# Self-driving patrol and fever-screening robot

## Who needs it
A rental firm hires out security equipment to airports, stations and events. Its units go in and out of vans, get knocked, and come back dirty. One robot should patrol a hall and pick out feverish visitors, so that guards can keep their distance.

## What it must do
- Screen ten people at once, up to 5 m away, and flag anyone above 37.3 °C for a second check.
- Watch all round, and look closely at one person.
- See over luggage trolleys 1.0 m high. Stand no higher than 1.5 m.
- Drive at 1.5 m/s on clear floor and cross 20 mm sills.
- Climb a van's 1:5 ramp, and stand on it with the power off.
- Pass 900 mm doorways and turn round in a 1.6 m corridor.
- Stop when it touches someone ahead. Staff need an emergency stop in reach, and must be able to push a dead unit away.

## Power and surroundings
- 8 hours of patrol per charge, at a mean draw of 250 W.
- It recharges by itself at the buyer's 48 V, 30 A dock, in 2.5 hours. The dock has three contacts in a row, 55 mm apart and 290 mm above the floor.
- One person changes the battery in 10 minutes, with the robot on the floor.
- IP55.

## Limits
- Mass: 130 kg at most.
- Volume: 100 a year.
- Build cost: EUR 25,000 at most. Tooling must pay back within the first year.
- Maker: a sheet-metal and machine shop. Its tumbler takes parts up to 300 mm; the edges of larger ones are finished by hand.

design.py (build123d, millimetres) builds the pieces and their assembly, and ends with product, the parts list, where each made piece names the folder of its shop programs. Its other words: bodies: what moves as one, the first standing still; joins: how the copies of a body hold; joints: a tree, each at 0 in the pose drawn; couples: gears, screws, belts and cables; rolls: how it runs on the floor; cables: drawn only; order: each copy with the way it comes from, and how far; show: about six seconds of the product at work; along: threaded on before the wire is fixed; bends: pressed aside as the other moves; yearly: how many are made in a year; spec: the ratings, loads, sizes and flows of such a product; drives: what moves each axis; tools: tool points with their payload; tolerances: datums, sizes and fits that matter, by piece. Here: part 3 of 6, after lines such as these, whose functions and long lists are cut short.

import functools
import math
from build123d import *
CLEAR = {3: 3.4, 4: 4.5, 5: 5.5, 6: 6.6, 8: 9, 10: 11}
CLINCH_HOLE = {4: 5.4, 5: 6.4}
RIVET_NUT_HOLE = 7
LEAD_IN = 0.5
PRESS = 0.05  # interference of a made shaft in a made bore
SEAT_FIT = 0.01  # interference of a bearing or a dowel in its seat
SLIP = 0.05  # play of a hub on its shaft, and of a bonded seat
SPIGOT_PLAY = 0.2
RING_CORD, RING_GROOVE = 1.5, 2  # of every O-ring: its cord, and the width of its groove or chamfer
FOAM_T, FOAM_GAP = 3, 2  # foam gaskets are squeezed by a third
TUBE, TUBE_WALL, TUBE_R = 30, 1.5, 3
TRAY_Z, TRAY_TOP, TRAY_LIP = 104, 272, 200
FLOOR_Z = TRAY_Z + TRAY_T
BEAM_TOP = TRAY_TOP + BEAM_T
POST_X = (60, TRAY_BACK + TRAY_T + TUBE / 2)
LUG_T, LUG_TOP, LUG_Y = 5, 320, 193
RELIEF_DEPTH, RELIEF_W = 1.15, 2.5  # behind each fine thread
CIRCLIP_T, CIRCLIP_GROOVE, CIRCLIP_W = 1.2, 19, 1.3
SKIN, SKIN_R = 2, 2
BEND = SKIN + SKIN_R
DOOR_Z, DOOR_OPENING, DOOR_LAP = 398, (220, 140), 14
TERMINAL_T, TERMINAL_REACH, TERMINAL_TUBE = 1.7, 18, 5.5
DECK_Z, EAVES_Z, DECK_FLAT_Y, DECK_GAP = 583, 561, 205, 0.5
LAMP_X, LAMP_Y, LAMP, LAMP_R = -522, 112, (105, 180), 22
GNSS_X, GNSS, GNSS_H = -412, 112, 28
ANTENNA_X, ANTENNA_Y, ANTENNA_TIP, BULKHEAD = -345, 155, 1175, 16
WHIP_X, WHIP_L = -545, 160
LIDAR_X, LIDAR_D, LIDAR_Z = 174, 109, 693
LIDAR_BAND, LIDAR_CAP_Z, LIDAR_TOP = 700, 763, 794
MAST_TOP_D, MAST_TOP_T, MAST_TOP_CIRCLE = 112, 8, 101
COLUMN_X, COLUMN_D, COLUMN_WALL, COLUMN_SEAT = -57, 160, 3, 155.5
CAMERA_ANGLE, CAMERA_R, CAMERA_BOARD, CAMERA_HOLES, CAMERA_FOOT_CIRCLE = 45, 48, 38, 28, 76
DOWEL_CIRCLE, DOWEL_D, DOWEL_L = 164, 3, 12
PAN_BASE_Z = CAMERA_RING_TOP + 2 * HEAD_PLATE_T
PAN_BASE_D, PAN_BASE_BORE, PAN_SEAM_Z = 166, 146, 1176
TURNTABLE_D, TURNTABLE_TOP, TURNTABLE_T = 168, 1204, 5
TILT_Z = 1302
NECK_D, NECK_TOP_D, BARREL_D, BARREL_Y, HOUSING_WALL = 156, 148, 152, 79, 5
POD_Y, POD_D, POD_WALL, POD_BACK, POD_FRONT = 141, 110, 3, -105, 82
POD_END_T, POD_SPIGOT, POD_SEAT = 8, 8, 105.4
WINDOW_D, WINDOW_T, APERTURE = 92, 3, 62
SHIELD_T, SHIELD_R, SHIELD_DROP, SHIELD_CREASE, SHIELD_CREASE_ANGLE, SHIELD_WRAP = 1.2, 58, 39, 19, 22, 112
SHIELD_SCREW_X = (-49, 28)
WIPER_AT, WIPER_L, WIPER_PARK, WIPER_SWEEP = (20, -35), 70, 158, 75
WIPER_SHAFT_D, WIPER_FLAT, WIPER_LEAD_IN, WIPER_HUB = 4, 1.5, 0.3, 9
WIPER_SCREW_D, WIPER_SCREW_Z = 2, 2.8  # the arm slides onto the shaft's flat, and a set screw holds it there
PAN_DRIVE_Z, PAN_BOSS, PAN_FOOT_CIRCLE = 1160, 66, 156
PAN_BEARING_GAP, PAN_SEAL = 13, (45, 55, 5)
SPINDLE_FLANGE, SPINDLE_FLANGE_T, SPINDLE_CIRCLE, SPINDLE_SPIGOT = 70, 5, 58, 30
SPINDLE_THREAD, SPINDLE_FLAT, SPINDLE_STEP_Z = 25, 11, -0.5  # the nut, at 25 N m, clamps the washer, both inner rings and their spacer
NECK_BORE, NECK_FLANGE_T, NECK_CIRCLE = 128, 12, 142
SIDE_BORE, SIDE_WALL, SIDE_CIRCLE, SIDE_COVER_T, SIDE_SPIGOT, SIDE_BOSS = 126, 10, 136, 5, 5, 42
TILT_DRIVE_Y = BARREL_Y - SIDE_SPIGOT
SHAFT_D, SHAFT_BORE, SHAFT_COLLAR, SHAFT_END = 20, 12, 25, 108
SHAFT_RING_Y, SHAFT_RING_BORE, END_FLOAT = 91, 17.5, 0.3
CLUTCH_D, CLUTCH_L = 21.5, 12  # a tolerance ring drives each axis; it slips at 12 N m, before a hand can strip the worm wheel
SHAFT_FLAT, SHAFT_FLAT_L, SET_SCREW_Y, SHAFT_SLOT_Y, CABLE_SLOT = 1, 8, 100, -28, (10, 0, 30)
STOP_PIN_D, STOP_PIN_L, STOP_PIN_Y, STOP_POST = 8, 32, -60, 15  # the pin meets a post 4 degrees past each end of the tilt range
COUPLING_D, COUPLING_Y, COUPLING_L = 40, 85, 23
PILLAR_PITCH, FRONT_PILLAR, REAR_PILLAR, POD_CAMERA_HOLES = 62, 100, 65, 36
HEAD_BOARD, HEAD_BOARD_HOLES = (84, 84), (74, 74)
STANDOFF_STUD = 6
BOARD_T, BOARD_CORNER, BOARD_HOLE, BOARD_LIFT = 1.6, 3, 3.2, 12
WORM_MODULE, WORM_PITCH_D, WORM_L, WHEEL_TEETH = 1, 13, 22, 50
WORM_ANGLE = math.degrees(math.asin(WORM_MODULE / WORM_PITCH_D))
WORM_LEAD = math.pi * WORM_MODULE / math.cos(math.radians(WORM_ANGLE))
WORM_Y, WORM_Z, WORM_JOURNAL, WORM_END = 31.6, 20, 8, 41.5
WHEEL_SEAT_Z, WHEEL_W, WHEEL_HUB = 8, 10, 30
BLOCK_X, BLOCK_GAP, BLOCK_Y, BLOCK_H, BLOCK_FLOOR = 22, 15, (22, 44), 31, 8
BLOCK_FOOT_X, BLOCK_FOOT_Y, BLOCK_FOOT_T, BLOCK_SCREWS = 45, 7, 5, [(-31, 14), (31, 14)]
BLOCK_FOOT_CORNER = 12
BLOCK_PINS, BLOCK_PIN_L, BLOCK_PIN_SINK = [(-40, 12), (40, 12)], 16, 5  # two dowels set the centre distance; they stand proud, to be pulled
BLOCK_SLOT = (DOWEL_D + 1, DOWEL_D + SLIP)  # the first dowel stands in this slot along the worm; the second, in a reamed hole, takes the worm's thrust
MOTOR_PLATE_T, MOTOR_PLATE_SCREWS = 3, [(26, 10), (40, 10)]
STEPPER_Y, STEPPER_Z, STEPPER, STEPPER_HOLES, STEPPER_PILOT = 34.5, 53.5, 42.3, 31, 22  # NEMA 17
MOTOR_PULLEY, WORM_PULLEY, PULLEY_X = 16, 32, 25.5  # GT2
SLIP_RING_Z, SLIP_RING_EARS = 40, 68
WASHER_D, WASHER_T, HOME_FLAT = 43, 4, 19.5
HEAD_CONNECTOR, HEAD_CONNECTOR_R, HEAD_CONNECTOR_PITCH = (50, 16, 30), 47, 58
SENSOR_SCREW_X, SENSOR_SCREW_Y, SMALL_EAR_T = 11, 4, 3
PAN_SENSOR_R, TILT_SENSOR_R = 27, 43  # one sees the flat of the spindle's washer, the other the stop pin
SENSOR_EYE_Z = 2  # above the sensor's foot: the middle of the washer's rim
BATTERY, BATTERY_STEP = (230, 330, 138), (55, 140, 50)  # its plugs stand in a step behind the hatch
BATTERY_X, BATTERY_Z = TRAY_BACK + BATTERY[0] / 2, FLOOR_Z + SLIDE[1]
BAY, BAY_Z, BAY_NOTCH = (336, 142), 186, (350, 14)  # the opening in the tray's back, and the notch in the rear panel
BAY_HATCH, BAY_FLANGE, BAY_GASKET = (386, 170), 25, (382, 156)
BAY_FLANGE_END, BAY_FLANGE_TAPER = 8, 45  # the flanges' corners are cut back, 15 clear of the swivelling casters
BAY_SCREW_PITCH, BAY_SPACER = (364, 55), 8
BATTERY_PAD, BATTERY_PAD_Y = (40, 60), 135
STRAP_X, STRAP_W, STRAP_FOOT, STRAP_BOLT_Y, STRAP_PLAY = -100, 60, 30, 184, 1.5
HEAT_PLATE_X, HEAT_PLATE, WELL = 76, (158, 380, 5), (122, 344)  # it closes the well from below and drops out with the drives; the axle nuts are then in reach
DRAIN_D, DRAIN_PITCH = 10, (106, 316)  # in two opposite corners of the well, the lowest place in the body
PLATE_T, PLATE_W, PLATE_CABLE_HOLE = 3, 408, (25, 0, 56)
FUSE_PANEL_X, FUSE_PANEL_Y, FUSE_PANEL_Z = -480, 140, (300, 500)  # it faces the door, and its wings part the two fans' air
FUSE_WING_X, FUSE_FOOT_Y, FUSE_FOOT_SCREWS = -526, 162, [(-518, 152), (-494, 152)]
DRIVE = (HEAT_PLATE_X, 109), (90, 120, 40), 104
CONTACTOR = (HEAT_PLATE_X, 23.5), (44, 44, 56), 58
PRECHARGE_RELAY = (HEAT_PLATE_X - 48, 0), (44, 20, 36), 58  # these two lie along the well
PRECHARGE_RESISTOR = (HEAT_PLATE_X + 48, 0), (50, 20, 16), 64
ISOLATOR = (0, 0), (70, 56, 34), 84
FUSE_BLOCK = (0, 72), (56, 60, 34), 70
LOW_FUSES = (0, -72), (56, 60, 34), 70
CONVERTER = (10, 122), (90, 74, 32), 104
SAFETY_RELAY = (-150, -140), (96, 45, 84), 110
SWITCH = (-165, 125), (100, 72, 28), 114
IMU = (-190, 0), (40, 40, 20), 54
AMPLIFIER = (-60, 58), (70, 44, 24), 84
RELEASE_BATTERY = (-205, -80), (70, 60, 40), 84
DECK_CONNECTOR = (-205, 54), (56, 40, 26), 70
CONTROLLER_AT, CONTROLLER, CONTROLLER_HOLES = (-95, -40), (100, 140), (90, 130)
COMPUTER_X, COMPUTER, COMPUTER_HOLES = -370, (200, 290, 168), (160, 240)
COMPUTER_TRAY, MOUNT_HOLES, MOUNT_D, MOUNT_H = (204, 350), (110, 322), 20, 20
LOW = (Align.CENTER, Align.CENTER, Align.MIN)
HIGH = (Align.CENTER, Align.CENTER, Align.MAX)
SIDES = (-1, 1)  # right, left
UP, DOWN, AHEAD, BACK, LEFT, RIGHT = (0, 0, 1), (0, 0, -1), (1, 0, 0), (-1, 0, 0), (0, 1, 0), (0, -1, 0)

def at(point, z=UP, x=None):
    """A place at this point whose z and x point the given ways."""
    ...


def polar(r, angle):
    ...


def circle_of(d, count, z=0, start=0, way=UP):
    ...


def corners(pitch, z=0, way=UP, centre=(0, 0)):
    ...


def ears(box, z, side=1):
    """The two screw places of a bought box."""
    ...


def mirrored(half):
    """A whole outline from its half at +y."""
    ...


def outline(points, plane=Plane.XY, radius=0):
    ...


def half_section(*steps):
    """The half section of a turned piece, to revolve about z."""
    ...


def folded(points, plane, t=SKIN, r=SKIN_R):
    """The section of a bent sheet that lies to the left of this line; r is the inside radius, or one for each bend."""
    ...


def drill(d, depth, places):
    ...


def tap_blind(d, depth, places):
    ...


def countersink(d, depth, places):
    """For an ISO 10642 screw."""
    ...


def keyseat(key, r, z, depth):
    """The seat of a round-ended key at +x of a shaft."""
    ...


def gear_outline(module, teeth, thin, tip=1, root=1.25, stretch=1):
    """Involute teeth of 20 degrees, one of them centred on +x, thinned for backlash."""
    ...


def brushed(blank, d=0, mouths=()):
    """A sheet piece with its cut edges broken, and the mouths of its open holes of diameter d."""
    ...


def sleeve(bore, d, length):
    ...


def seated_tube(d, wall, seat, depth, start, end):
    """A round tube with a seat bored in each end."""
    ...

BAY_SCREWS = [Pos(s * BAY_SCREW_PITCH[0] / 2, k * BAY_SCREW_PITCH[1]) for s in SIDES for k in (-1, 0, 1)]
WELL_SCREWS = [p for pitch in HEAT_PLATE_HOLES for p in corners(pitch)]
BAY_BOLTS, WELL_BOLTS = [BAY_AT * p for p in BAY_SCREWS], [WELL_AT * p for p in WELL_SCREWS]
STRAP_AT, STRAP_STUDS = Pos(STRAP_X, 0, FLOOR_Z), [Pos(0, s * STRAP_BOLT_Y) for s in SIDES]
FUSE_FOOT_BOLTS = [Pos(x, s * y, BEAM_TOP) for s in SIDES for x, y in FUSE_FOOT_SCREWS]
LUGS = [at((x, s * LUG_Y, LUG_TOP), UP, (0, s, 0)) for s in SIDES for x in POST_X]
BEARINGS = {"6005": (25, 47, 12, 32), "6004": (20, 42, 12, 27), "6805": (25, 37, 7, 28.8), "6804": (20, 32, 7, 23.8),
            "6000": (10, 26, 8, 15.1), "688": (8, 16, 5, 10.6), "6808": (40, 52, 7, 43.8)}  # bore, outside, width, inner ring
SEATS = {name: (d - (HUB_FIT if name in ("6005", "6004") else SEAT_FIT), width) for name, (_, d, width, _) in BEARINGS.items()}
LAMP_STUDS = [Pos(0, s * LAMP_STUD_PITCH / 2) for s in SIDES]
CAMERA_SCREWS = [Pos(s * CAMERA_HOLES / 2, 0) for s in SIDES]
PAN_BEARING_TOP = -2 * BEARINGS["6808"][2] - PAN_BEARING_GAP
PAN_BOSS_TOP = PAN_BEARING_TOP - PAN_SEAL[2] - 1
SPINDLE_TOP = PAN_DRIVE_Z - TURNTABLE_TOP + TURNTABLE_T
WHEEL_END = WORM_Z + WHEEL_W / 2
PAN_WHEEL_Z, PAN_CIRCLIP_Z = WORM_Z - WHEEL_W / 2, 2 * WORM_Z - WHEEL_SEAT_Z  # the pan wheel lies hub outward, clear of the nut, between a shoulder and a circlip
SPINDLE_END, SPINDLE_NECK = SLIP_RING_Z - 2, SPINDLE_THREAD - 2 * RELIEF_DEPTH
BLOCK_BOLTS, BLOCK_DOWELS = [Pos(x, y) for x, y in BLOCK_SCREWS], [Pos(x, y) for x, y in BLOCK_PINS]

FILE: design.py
SENSOR_EARS = [Pos(s * SENSOR_SCREW_X, -SENSOR_SCREW_Y) for s in SIDES]
CONNECTOR_EARS = [Pos(s * HEAD_CONNECTOR_PITCH / 2, 0) for s in SIDES]
PAN_SENSOR, TILT_SENSOR, CONNECTOR_AT = Pos(0, -PAN_SENSOR_R), Pos(0, -TILT_SENSOR_R), Pos(0, -HEAD_CONNECTOR_R)
PAN_SMALL_BOLTS = [*[PAN_SENSOR * p for p in SENSOR_EARS], *[CONNECTOR_AT * p for p in CONNECTOR_EARS]]
SLIP_RING_POSTS = [Pos(s * SLIP_RING_EARS / 2, 0) for s in SIDES]


def dowel_seats():
    """Reamed from the bearing seat; the drill runs on a little."""
    drill(DOWEL_D - SEAT_FIT, BLOCK_PIN_SINK, BLOCK_DOWELS)
    drill(DOWEL_D - 0.2, BLOCK_PIN_SINK + 1.5, BLOCK_DOWELS)


def make_pan_base():
    seat, width = SEATS["6808"]
    foot, seam = PAN_DRIVE_Z - PAN_BASE_Z, PAN_DRIVE_Z - PAN_SEAM_Z
    with BuildPart() as base:
        revolve(half_section((PAN_BASE_BORE, foot, LEAD_IN), (PAN_BASE_D, foot, LEAD_IN), (PAN_BASE_D, seam, 1), (PAN_BOSS, seam), (PAN_BOSS, PAN_BOSS_TOP, 1),
                             (PAN_SEAL[1], PAN_BOSS_TOP, LEAD_IN), (PAN_SEAL[1], PAN_BEARING_TOP), (seat, PAN_BEARING_TOP, LEAD_IN),
                             (seat, PAN_BEARING_TOP + width), (seat - 3, PAN_BEARING_TOP + width), (seat - 3, -width), (seat, -width),
                             (seat, 0, LEAD_IN), (PAN_BASE_BORE, 0)), Axis.Z)
        tap_blind(5, 12, circle_of(PAN_FOOT_CIRCLE, 4, foot, 45))
        tap_blind(4, 7.5, [*BLOCK_BOLTS, *SLIP_RING_POSTS])
        tap_blind(3, 6, PAN_SMALL_BOLTS)
        dowel_seats()
    return base.part


def make_pan_spindle():
    bore, flange = BEARINGS["6808"][0] + SEAT_FIT, SPINDLE_TOP + SPINDLE_FLANGE_T
    relief, groove = SPINDLE_STEP_Z + RELIEF_W, PAN_CIRCLIP_Z + CIRCLIP_W
    with BuildPart() as spindle:
        revolve(half_section((SHAFT_BORE, SPINDLE_TOP - 5, LEAD_IN), (SPINDLE_SPIGOT - SLIP, SPINDLE_TOP - 5, LEAD_IN), (SPINDLE_SPIGOT - SLIP, SPINDLE_TOP),
                             (SPINDLE_FLANGE, SPINDLE_TOP, LEAD_IN), (SPINDLE_FLANGE, flange, LEAD_IN), (PAN_SEAL[0], flange),
                             (PAN_SEAL[0], PAN_BEARING_TOP, LEAD_IN), (bore, PAN_BEARING_TOP), (bore, SPINDLE_STEP_Z, LEAD_IN), (SPINDLE_NECK, SPINDLE_STEP_Z),
                             (SPINDLE_NECK, relief), (SPINDLE_THREAD, relief), (SPINDLE_THREAD, PAN_WHEEL_Z, 1), (SHAFT_D, PAN_WHEEL_Z),
                             (SHAFT_D, PAN_CIRCLIP_Z), (CIRCLIP_GROOVE, PAN_CIRCLIP_Z), (CIRCLIP_GROOVE, groove), (SHAFT_D, groove),
                             (SHAFT_D, SPINDLE_END, 0.8), (SHAFT_BORE, SPINDLE_END, LEAD_IN)), Axis.Z)
        with Locations((SPINDLE_FLAT + 2, 0, SPINDLE_STEP_Z)):
            Box(4, SPINDLE_THREAD, PAN_WHEEL_Z - SPINDLE_STEP_Z, align=LOW, mode=Mode.SUBTRACT)  # clocks the washer
        drill(5, SPINDLE_FLANGE_T, circle_of(SPINDLE_CIRCLE, 4, flange))
    return spindle.part


def make_bearing_spacer():
    """Faced to the length of the base's shoulder, so that the nut's force passes the balls by."""
    bore, _, _, shoulder = BEARINGS["6808"]
    return sleeve(bore + 0.1, shoulder - 0.3, PAN_BEARING_GAP)


def make_spindle_washer():
    with BuildPart() as washer:
        with BuildSketch(mode=Mode.PRIVATE) as hole:
            Circle(SPINDLE_THREAD / 2 + 0.1)
            split(bisect_by=Plane.YZ.offset(SPINDLE_FLAT + 0.1), keep=Keep.BOTTOM)
        with BuildSketch():
            Circle(WASHER_D / 2)
            split(bisect_by=Plane.XZ.offset(HOME_FLAT), keep=Keep.BOTTOM)
            add(hole.sketch, mode=Mode.SUBTRACT)
        extrude(amount=WASHER_T)
    return washer.part


TURNTABLE_PAD, TURNTABLE_SPIGOT, TURNTABLE_SPIGOT_BORE = 2, 6, 118  # a ring: 3.5 of it pilots in the housing, past the O-ring's chamfer


def make_turntable():
    skirt_end, spigot = PAN_SEAM_Z + 1 - TURNTABLE_TOP, NECK_BORE - SPIGOT_PLAY
    with BuildPart() as table:
        revolve(half_section((SPINDLE_SPIGOT, TURNTABLE_PAD, LEAD_IN), (TURNTABLE_SPIGOT_BORE, TURNTABLE_PAD), (TURNTABLE_SPIGOT_BORE, TURNTABLE_SPIGOT, LEAD_IN),
                             (spigot, TURNTABLE_SPIGOT, LEAD_IN), (spigot, 0), (TURNTABLE_D, 0, 5),
                             (TURNTABLE_D, skirt_end, LEAD_IN), (TURNTABLE_D - 8, skirt_end, LEAD_IN), (TURNTABLE_D - 8, -TURNTABLE_T),
                             (SPINDLE_SPIGOT, -TURNTABLE_T, LEAD_IN)), Axis.Z)
        through = TURNTABLE_T + TURNTABLE_PAD
        drill(CLEAR[5], through, circle_of(SPINDLE_CIRCLE, 4, TURNTABLE_PAD))
        drill(CLEAR[5], TURNTABLE_T, circle_of(NECK_CIRCLE, 4, 0, 45))
        drill(3, through, corners(HEAD_BOARD_HOLES, TURNTABLE_PAD))
    return table.part


# ======== Tilt axis: the housing lies about the point where both axes cross
NECK_Z = TURNTABLE_TOP - TILT_Z


def tee(grow, half_width, foot, blend=0):
    """The neck and the barrel across it, larger by grow; blend rounds their rims."""
    taper = (NECK_D - NECK_TOP_D) / 2 / NECK_Z
    with BuildPart() as barrel:
        Cylinder(BARREL_D / 2 + grow, 2 * half_width, rotation=(90, 0, -90))
        if blend:
            fillet(barrel.edges().filter_by(GeomType.CIRCLE), blend)
    with BuildPart() as shape:
        with Locations((0, 0, foot)):
            Cone(NECK_TOP_D / 2 + taper * foot + grow, NECK_TOP_D / 2 + grow, -foot, align=LOW, rotation=(0, 0, 90))
        if blend:
            fillet(shape.edges().sort_by(Axis.Z)[0], blend)
        add(barrel.part)
    return shape.part


def housing_room():
    return tee(-HOUSING_WALL, BARREL_Y - SIDE_WALL + 1, NECK_Z + NECK_FLANGE_T, 3)


SIDE_FACES = [at((0, s * BARREL_Y, 0), (0, s, 0), (s, 0, 0)) for s in SIDES]


def make_head_housing():
    with BuildPart() as housing:
        add(tee(0, BARREL_Y, NECK_Z))
        add(housing_room(), mode=Mode.SUBTRACT)
        drill(SIDE_BORE, SIDE_WALL + 10, SIDE_FACES)
        drill(NECK_BORE, NECK_FLANGE_T, [at((0, 0, NECK_Z), DOWN)])
        for d, faces in ((SIDE_BORE, SIDE_FACES), (NECK_BORE, [at((0, 0, NECK_Z), DOWN)])):
            with Locations(*faces):
                Cone(d / 2, d / 2 + RING_GROOVE, RING_GROOVE, align=HIGH, mode=Mode.SUBTRACT)  # an O-ring lies in each chamfer
        tap_blind(4, 6.5, [face * p for face in SIDE_FACES for p in circle_of(SIDE_CIRCLE, 4, 0, 45)])
        tap_blind(5, 8.2, circle_of(NECK_CIRCLE, 4, NECK_Z, 45, DOWN))
    return housing.part


SIDE_SEAL = (20, 32, 5)


def side_cover():
    """z runs inward from the face that carries the worm drive."""
    seat, width = SEATS["6804"]
    outer, spigot = -SIDE_SPIGOT - SIDE_COVER_T, SIDE_BORE - SPIGOT_PLAY
    with BuildPart() as cover:
        revolve(half_section((seat, WHEEL_SEAT_Z, LEAD_IN), (SIDE_BOSS, WHEEL_SEAT_Z, LEAD_IN), (SIDE_BOSS, 0), (spigot, 0, LEAD_IN), (spigot, -SIDE_SPIGOT),
                             (BARREL_D, -SIDE_SPIGOT), (BARREL_D, outer, 3), (SIDE_SEAL[1], outer, LEAD_IN), (SIDE_SEAL[1], outer + SIDE_SEAL[2]),
                             (seat - 3, outer + SIDE_SEAL[2]), (seat - 3, WHEEL_SEAT_Z - width), (seat, WHEEL_SEAT_Z - width)), Axis.Z)
        countersink(4, SIDE_COVER_T, circle_of(SIDE_CIRCLE, 4, outer, 45, DOWN))
    return cover.part


@functools.cache
def make_side_cover():
    with BuildPart() as cover:
        add(side_cover())
        tap_blind(4, 6, BLOCK_BOLTS)
        tap_blind(3, STANDOFF_STUD + 0.8, [TILT_SENSOR * p for p in SENSOR_EARS])
        dowel_seats()
    return cover.part


STOP_PIN = at((0, 0, TILT_DRIVE_Y - STOP_PIN_Y), RIGHT)


COLLAR_END = 2 * TILT_DRIVE_Y - WHEEL_SEAT_Z - END_FLOAT
SHAFT_GROOVES = [TILT_DRIVE_Y + s * SHAFT_RING_Y for s in SIDES]


def make_tilt_shaft():
    """In the tilt drive's coordinates."""
    start, end = TILT_DRIVE_Y - SHAFT_END, TILT_DRIVE_Y + SHAFT_END
    with BuildPart() as shaft:
        revolve(half_section((SHAFT_BORE, start), (SHAFT_D, start, 1), (SHAFT_D, WHEEL_END), (SHAFT_COLLAR, WHEEL_END), (SHAFT_COLLAR, COLLAR_END),
                             (SHAFT_D, COLLAR_END), (SHAFT_D, end, 1), (SHAFT_BORE, end)), Axis.Z)
        with BuildSketch(Plane.XZ):
            with Locations(*[(SHAFT_D / 2, z) for z in SHAFT_GROOVES]):
                Rectangle(SHAFT_D - SHAFT_RING_BORE, RING_GROOVE)  # O-rings seal the pods' couplings
        revolve(axis=Axis.Z, mode=Mode.SUBTRACT)
        keyseat(CABLE_SLOT, SHAFT_COLLAR / 2, TILT_DRIVE_Y - SHAFT_SLOT_Y, SHAFT_COLLAR / 2 - 2)  # the pods' cables enter here
        with Locations(*[(SHAFT_D / 2 - SHAFT_FLAT + 2, 0, TILT_DRIVE_Y + s * SET_SCREW_Y) for s in SIDES]):
            Box(4, SHAFT_D, SHAFT_FLAT_L, mode=Mode.SUBTRACT)
        drill(STOP_PIN_D - SEAT_FIT, SHAFT_COLLAR / 2, [STOP_PIN * Pos(0, 0, SHAFT_COLLAR / 2)])
    return shaft.part


# ======== Worm drive, the same for both axes
WORM_ROOT = WORM_PITCH_D - 2.5 * WORM_MODULE
WORM_TIP = WORM_PITCH_D + 2 * WORM_MODULE
WORM_SHOULDER, WORM_HEEL = BLOCK_X - BEARINGS["688"][2], -BLOCK_GAP - BEARINGS["688"][2]
WORM_GROOVE, WORM_BACKLASH = 0.7, 0.04  # width at the root, and the thinning of the wheel's teeth
WORM_FLAT, WORM_PASSAGE = 0.5, 13
WORM_NECK = WORM_ROOT - 0.3
WORM_CREST = (WORM_L - WORM_TIP + WORM_NECK) / 2  # beyond it a chamfer takes off the thread's thin ends
PLATE_FACE = Plane((BLOCK_X, 0, 0), x_dir=LEFT, z_dir=AHEAD).location
STEPPER_AT = PLATE_FACE * Pos(STEPPER_Y, STEPPER_Z)
WORM_AT = at((0, WORM_Y, WORM_Z), AHEAD, RIGHT)

@functools.cache
def make_worm():
    flare = (WORM_TIP - WORM_ROOT + 0.4) / 2 * math.tan(math.radians(20))
    with BuildPart() as worm:
        revolve(half_section((0, WORM_HEEL), (WORM_JOURNAL, WORM_HEEL, LEAD_IN), (WORM_JOURNAL, -BLOCK_GAP), (WORM_NECK, -BLOCK_GAP), (WORM_NECK, -WORM_L / 2),
                             (WORM_TIP, -WORM_CREST), (WORM_TIP, WORM_CREST), (WORM_NECK, WORM_L / 2), (WORM_NECK, WORM_SHOULDER), (WORM_JOURNAL, WORM_SHOULDER),
                             (WORM_JOURNAL, WORM_END, LEAD_IN), (0, WORM_END)), Axis.Z)
        groove = half_section((WORM_ROOT, -WORM_GROOVE / 2), (WORM_TIP + 0.4, -WORM_GROOVE / 2 - flare), (WORM_TIP + 0.4, WORM_GROOVE / 2 + flare), (WORM_ROOT, WORM_GROOVE / 2))
        turn = sweep(groove, Edge.make_helix(WORM_LEAD, WORM_LEAD, WORM_ROOT / 2), is_frenet=True, mode=Mode.PRIVATE)
        for k in range(-4, 4):
            add(Pos(0, 0, k * WORM_LEAD) * turn, mode=Mode.SUBTRACT)
        with Locations((WORM_JOURNAL / 2 - WORM_FLAT + 1, 0, PULLEY_X + 3.5)):
            Box(2, WORM_JOURNAL, 6, mode=Mode.SUBTRACT)  # for the pulley's set screw
    return worm.part


@functools.cache
def make_worm_wheel():
    """Its teeth are centred on z = 0. The balanced pods ask 0.1 N m of it; it is hobbed without a throat"""
    stretch = 1 / math.cos(math.radians(WORM_ANGLE))
    twist = math.degrees(WHEEL_W * math.tan(math.radians(WORM_ANGLE)) / (WORM_MODULE * WHEEL_TEETH / 2 * stretch))
    teeth, seat = gear_outline(WORM_MODULE, WHEEL_TEETH, WORM_BACKLASH, stretch=stretch), WHEEL_SEAT_Z - WORM_Z
    with BuildPart() as wheel:
        loft([Pos(0, 0, s * WHEEL_W / 2) * Rot(0, 0, 90 + s * twist / 2) * teeth for s in SIDES], ruled=True)
        revolve(half_section((0, seat), (26, seat), (WHEEL_HUB, seat + 2), (WHEEL_HUB, 0), (0, 0)), Axis.Z)
        Hole((SHAFT_D + 0.03) / 2)
        drill(CLUTCH_D, CLUTCH_L, [at((0, 0, seat), DOWN)])
    return wheel.part


BLOCK_RELIEF = 23  # clears the bearing boss


def block_foot():
    with BuildSketch() as foot:
        with Locations((0, BLOCK_FOOT_Y)):
            Rectangle(2 * BLOCK_FOOT_X, BLOCK_Y[1] - BLOCK_FOOT_Y, align=(Align.CENTER, Align.MIN))
        chamfer(foot.vertices().group_by(Axis.Y)[-1], BLOCK_FOOT_CORNER)
        Circle(BLOCK_RELIEF - 1, mode=Mode.SUBTRACT)
        fillet(foot.vertices(), 2)
    return foot.sketch


@functools.cache
def make_worm_block():
    width, middle = BLOCK_Y[1] - BLOCK_Y[0], sum(BLOCK_Y) / 2
    with BuildPart() as block:
        extrude(block_foot(), amount=BLOCK_FOOT_T)
        with Locations((0, middle, BLOCK_FOOT_T)):
            Box(2 * BLOCK_X, width, BLOCK_H - BLOCK_FOOT_T, align=LOW)
        with Locations((0, middle, BLOCK_FLOOR)):
            Box(2 * BLOCK_GAP, width, BLOCK_H, align=LOW, mode=Mode.SUBTRACT)
        drill(SEATS["688"][0], BLOCK_X - WORM_HEEL, [PLATE_FACE * Pos(WORM_Y, WORM_Z)])
        drill(WORM_PASSAGE, 2 * BLOCK_X, [PLATE_FACE * Pos(WORM_Y, WORM_Z)])
        drill(3, BLOCK_X - BLOCK_GAP, [PLATE_FACE * Pos(*p) for p in MOTOR_PLATE_SCREWS])
        drill(CLEAR[4], BLOCK_FOOT_T, [Pos(0, 0, BLOCK_FOOT_T) * p for p in BLOCK_BOLTS])
        with BuildSketch():
            with Locations(BLOCK_DOWELS[0]):
                SlotOverall(*BLOCK_SLOT)
        extrude(amount=BLOCK_FOOT_T, mode=Mode.SUBTRACT)
        drill(DOWEL_D + SEAT_FIT, BLOCK_FOOT_T, [Pos(0, 0, BLOCK_FOOT_T) * BLOCK_DOWELS[1]])
    return block.part


def make_motor_plate():
    left, right, top = STEPPER_Y - 21, STEPPER_Y + 21, STEPPER_Z + 21
    shape = [(BLOCK_Y[0] - 2, BLOCK_FOOT_T + 0.5), (BLOCK_Y[1] + 2, BLOCK_FOOT_T + 0.5), (right, BLOCK_H), (right, top), (left, top), (left, BLOCK_H + 2), (BLOCK_Y[0] - 2, BLOCK_H - 4)]
    with BuildPart() as plate:
        with BuildSketch():
            add(outline(shape, radius=2))
            with Locations((STEPPER_Y, STEPPER_Z)):
                SlotCenterToCenter(2, STEPPER_PILOT + 0.4, rotation=90, mode=Mode.SUBTRACT)  # the motor slides to tighten the belt
                with GridLocations(STEPPER_HOLES, STEPPER_HOLES, 2, 2):
                    SlotCenterToCenter(2, CLEAR[3], rotation=90, mode=Mode.SUBTRACT)
            with Locations((WORM_Y, WORM_Z)):
                Circle(WORM_PASSAGE / 2, mode=Mode.SUBTRACT)
            with Locations(*MOTOR_PLATE_SCREWS):
                Circle(CLEAR[3] / 2, mode=Mode.SUBTRACT)
        extrude(amount=MOTOR_PLATE_T)
    return plate.part


# ======== Pods: z forward from the tilt axis, x toward the head
PODS = [at((COLUMN_X, s * POD_Y, TILT_Z), AHEAD, (0, -s, 0)) for s in SIDES]
POD_ID = POD_D - 2 * POD_WALL
POD_NOSE = POD_FRONT + POD_END_T
BEZEL_BACK = POD_FRONT - POD_SPIGOT
CAMERA_PLATE_Z = BEZEL_BACK - FRONT_PILLAR - SKIN
POD_CAP_FACE = POD_BACK + POD_SPIGOT  # the pillars stop short of it, so the screws draw cap and bezel onto the tube
PILLARS = corners((PILLAR_PITCH, PILLAR_PITCH))
POD_CAMERA_SCREWS = [Pos(0, s * POD_CAMERA_HOLES / 2) for s in SIDES]
SHIELD_SCREWS = [at((-POD_D / 2, 0, x), BACK) for x in SHIELD_SCREW_X]
POD_RING_BORE = POD_SEAT - 1.6 * RING_CORD  # squeezed by a fifth


def make_pod_tube():
    with BuildPart() as tube:
        add(seated_tube(POD_D, POD_WALL, POD_SEAT, POD_SPIGOT + 3, POD_BACK, POD_FRONT))
        drill(COUPLING_D, 15, [at((POD_D / 2, 0, 0), AHEAD)])
        drill(3, 2 * POD_WALL, SHIELD_SCREWS)
    return tube.part


def make_pod_coupling():
    bore, d = SHAFT_D + 0.03, COUPLING_D - 0.1
    with BuildPart() as coupling:
        revolve(half_section((bore, 0, LEAD_IN), (d, 0, LEAD_IN), (d, COUPLING_L, LEAD_IN), (bore, COUPLING_L, LEAD_IN)), Axis.Z)
        drill(6, COUPLING_D / 2, [at((COUPLING_D / 2, 0, SET_SCREW_Y - COUPLING_Y), AHEAD)])
    return coupling.part


def pod_spigot(face, end):
    """From the tube's end face to the end of the spigot in it, with the O-ring's groove."""
    way, d = math.copysign(1, end - face), POD_SEAT - SPIGOT_PLAY
    near, far = face + 3 * way, face + (3 + RING_GROOVE) * way
    return [(POD_D, face), (d, face), (d, near), (POD_RING_BORE, near), (POD_RING_BORE, far), (d, far), (d, end, LEAD_IN)]


def bezel():
    recess, glass = POD_NOSE - WINDOW_T, WINDOW_D + 0.3
    with BuildPart() as ring:
        revolve(half_section((APERTURE, recess), (glass, recess), (glass, POD_NOSE), (POD_D, POD_NOSE, 3), *pod_spigot(POD_FRONT, BEZEL_BACK), (APERTURE, BEZEL_BACK)), Axis.Z)
        tap_blind(4, 7.5, corners((PILLAR_PITCH, PILLAR_PITCH), BEZEL_BACK, DOWN))
    return ring.part


def make_thermal_bezel():
    return bezel()


def make_camera_bezel():
    with BuildPart() as ring:
        add(bezel())
        drill(8, POD_NOSE - BEZEL_BACK, [Pos(*WIPER_AT, POD_NOSE)])
    return ring.part


def make_pod_cap():
    end = POD_BACK - POD_END_T
    with BuildPart() as cap:
        revolve(half_section((0, end), (POD_D - 16, end), (POD_D, end + 5), *pod_spigot(POD_BACK, POD_CAP_FACE), (72, POD_CAP_FACE, LEAD_IN), (72, end + 4), (0, end + 4)), Axis.Z)
        screws = corners((PILLAR_PITCH, PILLAR_PITCH), end, DOWN)
        drill(CLEAR[4], POD_CAP_FACE - end, screws)
        drill(8, 4.5, screws)
    return cap.part


def make_camera_plate():
    with BuildPart() as plate:
        with BuildSketch():
            Circle(POD_ID / 2 - 1.5)
            with Locations((POD_ID / 2, 0)):
                RectangleRounded(46, COUPLING_D + 4, 3, mode=Mode.SUBTRACT)  # passes the coupling
        extrude(amount=SKIN)
        drill(CLEAR[4], SKIN, [Pos(0, 0, SKIN) * p for p in [*PILLARS, *POD_CAMERA_SCREWS]])
        drill(16, SKIN, [Pos(0, 0, SKIN)])
    return plate.part


def left_shield_blank():
    """About its pod's axis: x forward, y outward."""
    side, reach = POD_D / 2 + SHIELD_T, SHIELD_R * math.tan(math.radians(SHIELD_WRAP / 2))
    crease = Vector(side, SHIELD_CREASE)
    peak = crease + Vector(*polar(reach + 4, 90 + SHIELD_CREASE_ANGLE))
    end = peak + Vector(*polar(reach + 3, 90 + SHIELD_CREASE_ANGLE + SHIELD_WRAP))
    line = [(side, -SHIELD_DROP), *[(p.X, p.Y) for p in (crease, peak, end)]]
    back = POD_BACK - POD_END_T
    with BuildPart() as hood:
        extrude(folded(line, Plane.YZ, SHIELD_T, (SKIN_R, SHIELD_R - SHIELD_T)), amount=150, both=True)
        visor = [(back + 12, -SHIELD_DROP - 1), (74, -SHIELD_DROP - 1), (POD_NOSE, SHIELD_CREASE + 4), (104, 62), (back, 62), (back, -22)]
        extrude(outline(visor, Plane.XZ), amount=POD_D, both=True, mode=Mode.INTERSECT)
        drill(CLEAR[3], SHIELD_T, [at((x, side, 0), LEFT) for x in SHIELD_SCREW_X])
    return hood.part


def make_left_shield():
    return brushed(left_shield_blank())


def right_shield_blank():
    with BuildPart() as hood:
        add(mirror(left_shield_blank(), Plane.XZ, mode=Mode.PRIVATE))
    return hood.part


def make_right_shield():
    return brushed(right_shield_blank())


# ======== Carriers of the electrics, and the two circuit boards
HEAT_PLATE_TOP = TRAY_Z - FOAM_GAP
PLATE_TOP = LUG_TOP + PLATE_T
FUSE_PANEL = at((FUSE_PANEL_X, 0, DOOR_Z), BACK, UP)
EAR_T = 4  # the mounting ears of the bought boxes
POWER_BOLTS = [p for box in (DRIVE, CONTACTOR) for s in SIDES for p in ears(box, HEAT_PLATE_TOP, s)]
PRECHARGE_BOLTS = [Pos(x, y + s * pitch / 2, HEAT_PLATE_TOP) for (x, y), _, pitch in (PRECHARGE_RELAY, PRECHARGE_RESISTOR) for s in SIDES]
HEAT_PLATE_TAPS = [at((p.position.X, p.position.Y, HEAT_PLATE_TOP - HEAT_PLATE[2]), DOWN) for p in [*POWER_BOLTS, *PRECHARGE_BOLTS]]
DRAINS = corners(DRAIN_PITCH, HEAT_PLATE_TOP - HEAT_PLATE[2], DOWN, (HEAT_PLATE_X, 0))[::3]
PLATE_BOLTS = [*ears(CONVERTER, PLATE_TOP, -1), *[p for box in (CONVERTER, SAFETY_RELAY, SWITCH, IMU, AMPLIFIER, RELEASE_BATTERY, DECK_CONNECTOR) for p in ears(box, PLATE_TOP)]]
FUSE_BOLTS = [FUSE_PANEL * p for box in (ISOLATOR, FUSE_BLOCK, LOW_FUSES) for p in ears(box, 0)]
CONTROLLER_POSTS = corners(CONTROLLER_HOLES, PLATE_TOP, centre=CONTROLLER_AT)


def heat_plate_blank():
    length, width, t = HEAT_PLATE
    with BuildPart() as plate:
        with BuildSketch(Plane.XY.offset(HEAT_PLATE_TOP)):
            with Locations((HEAT_PLATE_X, 0)):
                RectangleRounded(length, width, 6)
        extrude(amount=-t)
        drill(4, t, HEAT_PLATE_TAPS)
        drill(DRAIN_D, t, DRAINS)
        drill(CLEAR[5], t, [p * Pos(0, 0, FOAM_GAP + t) for p in WELL_BOLTS])
    return plate.part


def make_heat_plate():
    return brushed(heat_plate_blank(), 4, HEAT_PLATE_TAPS)


def battery_hatch_blank():
    """Its inner face is at z = 0; two flanges keep it flat on its gasket."""
    half = BAY_HATCH[1] / 2
    with BuildPart() as hatch:
        extrude(folded([(-half, BAY_FLANGE), (-half, 0), (half, 0), (half, BAY_FLANGE)], Plane.YZ), amount=BAY_HATCH[0] / 2, both=True)
        end = BAY_HATCH[0] / 2
        for s in SIDES:
            corner = [(s * end, BAY_FLANGE_END), (s * end, BAY_FLANGE), (s * (end - BAY_FLANGE_TAPER), BAY_FLANGE)]
            extrude(outline(corner, Plane.XZ), amount=half, both=True, mode=Mode.SUBTRACT)
        drill(CLEAR[5], SKIN, [Pos(0, 0, SKIN) * p for p in BAY_SCREWS])
    return hatch.part


def make_battery_hatch():
    return brushed(battery_hatch_blank())


def tray_gasket(size, opening, screws):
    with BuildPart() as gasket:
        with BuildSketch():
            RectangleRounded(*size, 6)
            RectangleRounded(*opening, 2, mode=Mode.SUBTRACT)
            with Locations(*screws):
                Circle(BAY_SPACER / 2 - 0.15, mode=Mode.SUBTRACT)  # grips its spacer
        extrude(amount=FOAM_T)
    return gasket.part


def make_hatch_gasket():
    return tray_gasket(BAY_GASKET, BAY, BAY_SCREWS)


def make_well_gasket():
    return tray_gasket(HEAT_PLATE[:2], WELL, WELL_SCREWS)


def make_battery_pad():
    """On the hatch, it presses the battery against its stop."""
    with BuildPart() as pad:
        Box(*BATTERY_PAD, FOAM_T, align=HIGH)
    return pad.part


STRAP_TOP = BATTERY_Z - FLOOR_Z + BATTERY[2] + STRAP_PLAY


def make_battery_strap():
    """The battery slides through it."""
    inner = BATTERY[1] / 2 + STRAP_PLAY
    with BuildPart() as strap:
        half = [(-inner - STRAP_FOOT, 0), (-inner, 0), (-inner, STRAP_TOP)]
        extrude(folded([*half, *[(-y, z) for y, z in reversed(half)]], Plane.YZ), amount=STRAP_W / 2, both=True)
        drill(CLEAR[6], SKIN, [Pos(0, 0, SKIN) * p for p in STRAP_STUDS])
    return strap.part


def make_fuse_panel():
    """The cables pass under its face."""
    (low, top), front, wing = FUSE_PANEL_Z, FUSE_PANEL_X + SKIN, FUSE_PANEL_Y - SKIN
    with BuildPart() as panel:
        extrude(folded(mirrored([(FUSE_WING_X, -FUSE_PANEL_Y), (front, -FUSE_PANEL_Y)]), Plane.XY.offset(low)), amount=top - low)
        foot = [(wing, low), (wing, BEAM_TOP), (FUSE_FOOT_Y, BEAM_TOP)]
        for line in (foot, [(-y, z) for y, z in reversed(foot)]):
            extrude(folded(line, Plane.YZ.offset(FUSE_WING_X)), amount=front - FUSE_WING_X - 2 * BEND, dir=AHEAD)
        drill(CLINCH_HOLE[4], SKIN, FUSE_BOLTS)
        drill(CLEAR[4], SKIN, [Pos(0, 0, SKIN) * p for p in FUSE_FOOT_BOLTS])
    return panel.part


def make_electrical_plate():
    x, y, d = PLATE_CABLE_HOLE
    with BuildPart() as plate:
        with BuildSketch(Plane.XY.offset(LUG_TOP)):
            with Locations((sum(POST_X) / 2, 0)):
                RectangleRounded(POST_X[0] - POST_X[1] + TUBE, PLATE_W, 6)
        extrude(amount=PLATE_T)
        drill(d, PLATE_T, [Pos(x, y, PLATE_TOP)])
        drill(CLEAR[5], PLATE_T, [Pos(0, 0, PLATE_T) * p for p in LUGS])
        drill(CLINCH_HOLE[4], PLATE_T, PLATE_BOLTS)
        drill(3, PLATE_T, CONTROLLER_POSTS)
    return plate.part


def make_computer_tray():
    with BuildPart() as tray:
        with BuildSketch():
            RectangleRounded(*COMPUTER_TRAY, 8)
            RectangleRounded(110, 190, 8, mode=Mode.SUBTRACT)
        extrude(amount=SKIN)
        drill(CLEAR[6], SKIN, corners(MOUNT_HOLES, SKIN))
        drill(CLEAR[4], SKIN, corners(COMPUTER_HOLES, SKIN))
    return tray.part


def bare_board(size, holes):
    with BuildPart() as board:
        with BuildSketch():
            RectangleRounded(*size, BOARD_CORNER)
        extrude(amount=BOARD_T)
        drill(BOARD_HOLE, BOARD_T, corners(holes, BOARD_T))
    return board.part


def make_controller_board():
    return bare_board(CONTROLLER, CONTROLLER_HOLES)


def make_head_board():
    with BuildPart() as board:
        add(bare_board(HEAD_BOARD, HEAD_BOARD_HOLES))
        Hole(SHAFT_BORE / 2)  # the slip ring's leads rise through it
    return board.part


# ======== Standard parts
def socket_screw(d, length, head):
    """A screw from its head's half section, with its hexagon socket; the shank points to -z."""
    top = max(step[1] for step in head)
    with BuildPart() as screw:
        revolve(half_section((0, -length), (d, -length, 0.1 * d), *head, (0, top)), Axis.Z)
        with BuildSketch(Plane.XY.offset(top)):
            RegularPolygon(0.32 * d, 6, major_radius=False)
        extrude(amount=-0.4 * d, mode=Mode.SUBTRACT)
    return screw.part


@functools.cache
def make_cap_screw(d, length):
    head = {3: 5.5, 4: 7, 5: 8.5, 6: 10, 8: 13}[d]
    return socket_screw(d, length, [(d, 0), (head, 0), (head, d, 0.1 * d)])


@functools.cache
def make_button_screw(d, length):
    return socket_screw(d, length, [(d, 0), (1.9 * d, 0), (1.9 * d, 0.08 * d), (1.5 * d, 0.38 * d), (0.9 * d, 0.55 * d)])


@functools.cache
def make_flat_screw(d, length):
    return socket_screw(d, length, [(d, -0.62 * d), (2.24 * d, 0)])


def make_set_screw(d, length):
    return socket_screw(d, length, [(d, 0)])


def make_tapping_screw():
    with BuildPart() as screw:
        revolve(half_section((0, -22), (1, -22), (4.8, -18), (4.8, 0), (9.1, 0), (9.1, 2.3), (6.1, 4), (0, 4)), Axis.Z)
    return screw.part


def hexagon(across, height, bore=0):
    with BuildPart() as prism:
        with BuildSketch():
            RegularPolygon(across / 2, 6, major_radius=False)
        extrude(amount=height)
        if bore:
            Hole(bore / 2)
    return prism.part


@functools.cache
def make_lock_nut(d):
    across, height, collar = {5: (8, 4.7, 6.2), 6: (10, 5.2, 7), 10: (16, 8.4, 11.4)}[d]
    with BuildPart() as nut:
        add(hexagon(across, height))
        with Locations((0, 0, height)):
            Cone(0.47 * across, 0.4 * across, collar - height, align=LOW)  # holds the nylon ring
        Hole(d / 2)
    return nut.part


@functools.cache
def make_flange_nut(d):
    across, flange = {10: (15, 21.8), 20: (30, 42.8)}[d]
    with BuildPart() as nut:
        add(hexagon(across, d))
        revolve(half_section((0, 0), (flange, 0), (flange, 0.15 * d), (across - 1, 0.3 * d), (0, 0.3 * d)), Axis.Z)
        Hole(d / 2)
    return nut.part


def make_panel_nut(d):
    return hexagon(d + 5, 4, d)


def make_shaft_nut():
    """KM5, M25 x 1.5."""
    with BuildPart() as nut:
        add(sleeve(SPINDLE_THREAD, 38, 7))
        with PolarLocations(19, 4):
            Box(4, 5, 7, align=LOW, mode=Mode.SUBTRACT)
    return nut.part


def make_ring_terminal():
    """For M6; the wire leaves along +x."""
    with BuildPart() as terminal:
        with BuildSketch():
            with Locations((3.5, 0)):
                SlotCenterToCenter(7, 10)
            Circle(3.2, mode=Mode.SUBTRACT)
        extrude(amount=TERMINAL_T)
        with Locations(at((TERMINAL_REACH, 0, TERMINAL_TUBE / 2 + 0.1), AHEAD)):
            Cylinder(TERMINAL_TUBE / 2, 8, align=HIGH)
    return terminal.part


@functools.cache
def make_hex_bolt(d, length):
    with BuildPart() as bolt:
        add(hexagon(*{8: (13, 5.3), 10: (16, 6.4)}[d]))
        revolve(half_section((0, 0), (d, 0), (d, -length, 0.6), (0, -length)), Axis.Z)
    return bolt.part


@functools.cache
def make_clinch_nut(d):
    body, height = {4: 7.9, 5: 8.7}[d], 2
    with BuildPart() as nut:
        revolve(half_section((d, -0.9), (CLINCH_HOLE[d], -0.9), (CLINCH_HOLE[d], 0), (body, 0), (body, height), (d, height)), Axis.Z)
    return nut.part


def make_rivet_nut():
    with BuildPart() as nut:
        revolve(half_section((5, -12), (RIVET_NUT_HOLE, -12), (RIVET_NUT_HOLE, 0), (10, 0), (10, 1), (5, 1)), Axis.Z)
    return nut.part


@functools.cache
def make_standoff(d, length):
    """Male at z = 0, tapped at the top."""
    with BuildPart() as standoff:
        add(hexagon({3: 5.5, 4: 7}[d], length))
        Cylinder(d / 2, STANDOFF_STUD, align=HIGH)
        drill(d, 2.5 * d, [Pos(0, 0, length)])
    return standoff.part


@functools.cache
def make_inner_ring(name):
    bore, _, width, shoulder = BEARINGS[name]
    return sleeve(bore, shoulder, width)


@functools.cache
def make_outer_ring(name):
    """With the balls and their seals."""
    bore, d, width, shoulder = BEARINGS[name]
    lip, gap = d - (shoulder - bore), shoulder + 0.1
    with BuildPart() as ring:
        revolve(half_section((d, 0, 0.3), (d, width, 0.3), (lip, width), (lip, width - 0.3), (gap, width - 0.3), (gap, 0.3), (lip, 0.3), (lip, 0)), Axis.Z)
    return ring.part


def make_lip_seal(shaft, d, width):
    with BuildPart() as seal:
        revolve(half_section((d, 0), (d, width), (d - 3, width), (d - 3, 1.5), (shaft + 4, 1.5), (shaft + 3, width - 1), (shaft, width - 1.5),
                             (shaft, width - 2.5), (shaft + 1.5, 0)), Axis.Z)
    return seal.part


def make_o_ring(bore):
    with BuildPart() as ring:
        Torus((bore + RING_CORD) / 2, RING_CORD / 2)
    return ring.part


def make_key(width, height, length):
    with BuildPart() as key:
        with BuildSketch(Plane.YZ):
            SlotOverall(length, width, rotation=90)
        extrude(amount=height)
    return key.part


def make_disc(d, t):
    with BuildPart() as disc:
        Cylinder(d / 2, t, align=LOW)
    return disc.part


def make_grommet(hole, t):
    bore = hole - 3.5
    with BuildPart() as grommet:
        revolve(half_section((bore, 2), (hole + 4, 2, 1), (hole + 4, 0), (hole, 0), (hole, -t), (hole + 1.6, -t), (hole - 1, -t - 2.5), (bore, -t - 2.5)), Axis.Z)
    return grommet.part


def make_drain_plug():
    with BuildPart() as plug:
        add(hexagon(DRAIN_D + 3, 3))
        Cylinder(DRAIN_D / 2, HEAT_PLATE[2], align=HIGH)
        Hole(2)
    return plug.part


def make_rubber_mount():
    with BuildPart() as mount:
        revolve(half_section((0, -12), (6, -12), (6, 0), (MOUNT_D, 0), (MOUNT_D, 3), (MOUNT_D - 3, MOUNT_H / 2), (MOUNT_D, MOUNT_H - 3), (MOUNT_D, MOUNT_H),
                             (6, MOUNT_H), (6, MOUNT_H - 9), (0, MOUNT_H - 9)), Axis.Z)
    return mount.part


def make_tolerance_ring():
    return sleeve(SHAFT_D - PRESS, CLUTCH_D + PRESS, CLUTCH_L)


# ======== Bought units of the head
def make_stepper():
    """NEMA 17, its flange at z = 0, with the encoder's cap behind."""
    with BuildPart() as motor:
        Box(STEPPER, STEPPER, 34, align=HIGH)
        chamfer(motor.edges().filter_by(Axis.Z), 4.5)
        Cylinder(STEPPER_PILOT / 2, 2, align=LOW)
        Cylinder(18, 45, align=HIGH)
        drill(5.2, 22, [Pos(0, 0, 2)])
        drill(3, 4.5, corners((STEPPER_HOLES, STEPPER_HOLES)))
    return motor.part


def make_stepper_shaft():
    with BuildPart() as shaft:
        with Locations((0, 0, 22)):
            Cylinder(2.5, 41.5, align=HIGH)
        with Locations((3, 0, 4)):
            Box(2, 5, 18, align=LOW, mode=Mode.SUBTRACT)
    return shaft.part


BELT_W, BELT_T, BELT_Z = 6, 0.8, 8.5


def pulley_d(teeth):
    return 2 * teeth / math.pi - 0.5


@functools.cache
def make_pulley(teeth, bore):
    d, hub = pulley_d(teeth), bore + 8
    with BuildPart() as pulley:
        revolve(half_section((bore, 0), (hub, 0), (hub, 7), (d + 4, 7), (d + 4, 8), (d, 8), (d, 15), (d + 4, 15), (d + 4, 16), (bore, 16)), Axis.Z)
        with BuildSketch(Plane.XY.offset(8)):
            with PolarLocations(d / 2 - 0.15, teeth):
                Circle(0.6)
        extrude(amount=7, mode=Mode.SUBTRACT)
        drill(3, hub / 2, [at((hub / 2, 0, 3.5), AHEAD)])
    return pulley.part


def make_belt():
    """The back of the belt round both pulleys, in the motor plate's coordinates; its teeth are left off"""
    small, large = Vector(STEPPER_Y, STEPPER_Z), Vector(WORM_Y, WORM_Z)
    line = large - small
    spread = math.degrees(math.acos((pulley_d(MOTOR_PULLEY) - pulley_d(WORM_PULLEY)) / 2 / line.length))
    ways = [line.normalized().rotate(Axis.Z, a) for a in (spread, 180, -spread, 0)]
    with BuildPart() as belt:
        for grow, mode in ((BELT_T, Mode.ADD), (0, Mode.SUBTRACT)):
            r, big = pulley_d(MOTOR_PULLEY) / 2 + grow, pulley_d(WORM_PULLEY) / 2 + grow
            with BuildSketch():
                with BuildLine():
                    ThreePointArc(*(small + ways[k] * r for k in (0, 1, 2)))
                    ThreePointArc(*(large + ways[k] * big for k in (0, 3, 2)))
                    for k in (0, 2):
                        Line(small + ways[k] * r, large + ways[k] * big)
                make_face()
            extrude(amount=BELT_W, dir=UP, mode=mode)
    return belt.part


def make_slip_ring():
    with BuildPart() as ring:
        with BuildSketch():
            SlotOverall(SLIP_RING_EARS + 12, 22)
        extrude(amount=3)
        Cylinder(10.5, 28, align=LOW)
        drill(CLEAR[4], 3, [Pos(0, 0, 3) * p for p in SLIP_RING_POSTS])
    return ring.part


def make_head_connector():
    """Socket and plug, mated."""
    length, width, height = HEAD_CONNECTOR
    with BuildPart() as connector:
        Box(length, width, height / 2, align=LOW)
        Box(length - 2, width - 2, height, align=LOW)
        with BuildSketch():
            RectangleRounded(HEAD_CONNECTOR_PITCH + 8, 10, 3)
        extrude(amount=SMALL_EAR_T)
        drill(CLEAR[3], SMALL_EAR_T, [Pos(0, 0, SMALL_EAR_T) * p for p in CONNECTOR_EARS])
    return connector.part


def make_home_sensor():
    with BuildPart() as sensor:
        Box(14, 5, 13, align=LOW)
        with BuildSketch():
            with Locations((0, -SENSOR_SCREW_Y)):
                SlotCenterToCenter(2 * SENSOR_SCREW_X, 7)
        extrude(amount=SMALL_EAR_T)
        drill(CLEAR[3], SMALL_EAR_T, [Pos(0, 0, SMALL_EAR_T) * p for p in SENSOR_EARS])
        drill(2.5, 0.5, [at((0, 2.5, SENSOR_EYE_Z), LEFT)])  # its eye
    return sensor.part


@functools.cache
def make_ring_camera():
    with BuildPart() as camera:
        Box(CAMERA_BOARD, CAMERA_BOARD, 11, align=LOW)
        chamfer(camera.edges().filter_by(Axis.Z), 3)
        revolve(half_section((0, 11), (20, 11), (20, 17), (14, 17), (14, 24), (17, 24), (17, 28), (12, 28), (0, 27)), Axis.Z)  # M12 lens
        drill(3, 7, [p * Rot(180, 0, 0) for p in CAMERA_SCREWS])
    return camera.part


def pod_camera(width, height, length, lens):
    with BuildPart() as camera:
        Box(width, height, length, align=LOW)
        chamfer(camera.edges().filter_by(Axis.Z), 4)
        revolve(half_section((0, length), (lens, length), (lens, FRONT_PILLAR + 6), (lens - 6, FRONT_PILLAR + 6), (0, FRONT_PILLAR + 4)), Axis.Z)
        drill(4, 9, [p * Rot(180, 0, 0) for p in POD_CAMERA_SCREWS])
    return camera.part


def make_zoom_camera():
    return pod_camera(48, 54, 84, 46)


def make_thermal_camera():
    return pod_camera(44, 46, 56, 42)


def make_camera_window():
    with BuildPart() as window:
        add(make_disc(WINDOW_D, WINDOW_T))
        drill(6, WINDOW_T, [Pos(*WIPER_AT, WINDOW_T)])
    return window.part


WIPER_NOSE, WIPER_MOTOR_L = POD_NOSE - WINDOW_T - BEZEL_BACK - 1, 46
WIPER_SCREW, WIPER_SCREW_L = at((-WIPER_HUB / 2, 0, WIPER_SCREW_Z), BACK), WIPER_HUB / 2 - WIPER_FLAT


def make_wiper_motor():
    """The thicker end holds the sensor that reads the arm's angle."""
    with BuildPart() as motor:
        revolve(half_section((0, -WIPER_MOTOR_L), (12, -WIPER_MOTOR_L, 1), (12, -8), (14, -8), (14, 0), (8 - SLIP, 0), (8 - SLIP, WIPER_NOSE), (4.1, WIPER_NOSE), (4.1, 0), (0, 0)), Axis.Z)
    return motor.part


def make_wiper_shaft():
    """Its z = 0 lies on the window; the end has a flat."""
    with BuildPart() as shaft:
        with Locations((0, 0, 4)):
            Cylinder((WIPER_SHAFT_D - SLIP) / 2, POD_NOSE - BEZEL_BACK + 4, align=HIGH)
        chamfer(shaft.edges().sort_by(Axis.Z)[-1], WIPER_LEAD_IN)
        with Locations((-WIPER_FLAT - 1, 0, 1)):
            Box(2, WIPER_SHAFT_D, 3, align=LOW, mode=Mode.SUBTRACT)
    return shaft.part


def make_wiper_arm():
    with BuildPart() as arm:
        with BuildSketch(Plane.XY.offset(2)):
            with Locations((WIPER_L / 2, 0)):
                SlotCenterToCenter(WIPER_L, 5)
        extrude(amount=3)
        with Locations((0, 0, 1)):
            Cylinder(WIPER_HUB / 2, 4, align=LOW)
        with BuildSketch(Plane.XY.offset(1)):
            Circle(WIPER_SHAFT_D / 2)
            with Locations((-WIPER_FLAT - SLIP - 1, 0)):
                Rectangle(2, WIPER_SHAFT_D, mode=Mode.SUBTRACT)
        extrude(amount=3, mode=Mode.SUBTRACT)
        drill(WIPER_SCREW_D, WIPER_SCREW_L, [WIPER_SCREW])
    return arm.part


def make_wiper_blade():
    """It is pressed 0.3 against the glass."""
    with BuildPart() as blade:
        with Locations((WIPER_L / 2 + 5, 0, 2)):
            Box(WIPER_L - 14, 2, 2.3, align=HIGH)
    return blade.part


# ======== Bought units of the body
def make_lidar_base():
    with BuildPart() as base:
        add(make_disc(LIDAR_D, LIDAR_BAND - LIDAR_Z))
        drill(4, 6, circle_of(MAST_TOP_CIRCLE, 4, 0, 45, DOWN))
    return base.part


def make_lidar_cap():
    height = LIDAR_TOP - LIDAR_CAP_Z
    with BuildPart() as cap:
        add(make_disc(LIDAR_D + 3, height))
        fillet(cap.edges().sort_by(Axis.Z)[-1], 4)
        drill(84, 2, [Pos(0, 0, height)])
    return cap.part

def lamp_layer(shrink, z, height, edge):
    with BuildPart() as layer:
        with BuildSketch(Plane.XY.offset(z)):
            RectangleRounded(LAMP[0] - 2 * shrink, LAMP[1] - 2 * shrink, LAMP_R - shrink)
        extrude(amount=height)
        fillet(layer.faces().sort_by(Axis.Z)[-1].edges(), edge)
    return layer.part


def make_lamp_base():
    with BuildPart() as base:
        add(lamp_layer(0, 0, 5, 1))
        with Locations(*LAMP_STUDS):
            Cylinder(5 / 2, 10, align=HIGH)
    return base.part


def make_lamp_lens():
    with BuildPart() as lens:
        add(lamp_layer(5, 15, 18, 10))
        with Locations(*[(0, k * 24, 33) for k in range(-2, 3)]):
            Box(LAMP[0] - 36, 2, 2, mode=Mode.SUBTRACT)
    return lens.part


def make_rod_antenna():
    length = ANTENNA_TIP - DECK_Z
    with BuildPart() as rod:
        revolve(half_section((0, -14), (BULKHEAD, -14), (BULKHEAD, 0), (36, 0), (36, 5, 1), (28, 5), (28, 20, 2), (23, 20), (23, 58, 1),
                             (20, 58), (20, length - 16), (22, length - 16), (22, length, 2), (0, length)), Axis.Z)
    return rod.part


def make_whip_antenna():
    """A conical foot, a thin rod, its loading coil and its tip."""
    with BuildPart() as whip:
        revolve(half_section((0, -14), (BULKHEAD, -14), (BULKHEAD, 0), (28, 0), (28, 8, 2), (12, 16), (6, 48), (2.5, 50), (2.5, 80), (7, 82), (7, 92), (2.5, 94),
                             (2.5, WHIP_L - 8), (4.5, WHIP_L - 8), (4.5, WHIP_L, 1), (0, WHIP_L)), Axis.Z)
    return whip.part


def make_gnss_antenna():
    with BuildPart() as antenna:
        with BuildSketch():
            RectangleRounded(GNSS, GNSS, 18)
        extrude(amount=GNSS_H, taper=6)
        fillet(antenna.faces().sort_by(Axis.Z)[-1].edges(), 6)
        Cylinder(BULKHEAD / 2, 14, align=HIGH)
    return antenna.part


def make_beacon_base():
    with BuildPart() as base:
        revolve(half_section((0, -14), (BULKHEAD, -14), (BULKHEAD, 0), (24, 0), (24, 11, 1), (0, 11)), Axis.Z)
    return base.part


def make_beacon_lens():
    with BuildPart() as lens:
        add(make_disc(21, 22))
        fillet(lens.edges().sort_by(Axis.Z)[-1], 7)
    return lens.part


def make_stop_body():
    with BuildPart() as body:
        revolve(half_section((0, -45), (20, -45), (20, -13), (22, -13), (22, 0), (29.5, 0), (29.5, 11, 2), (0, 11)), Axis.Z)
    return body.part
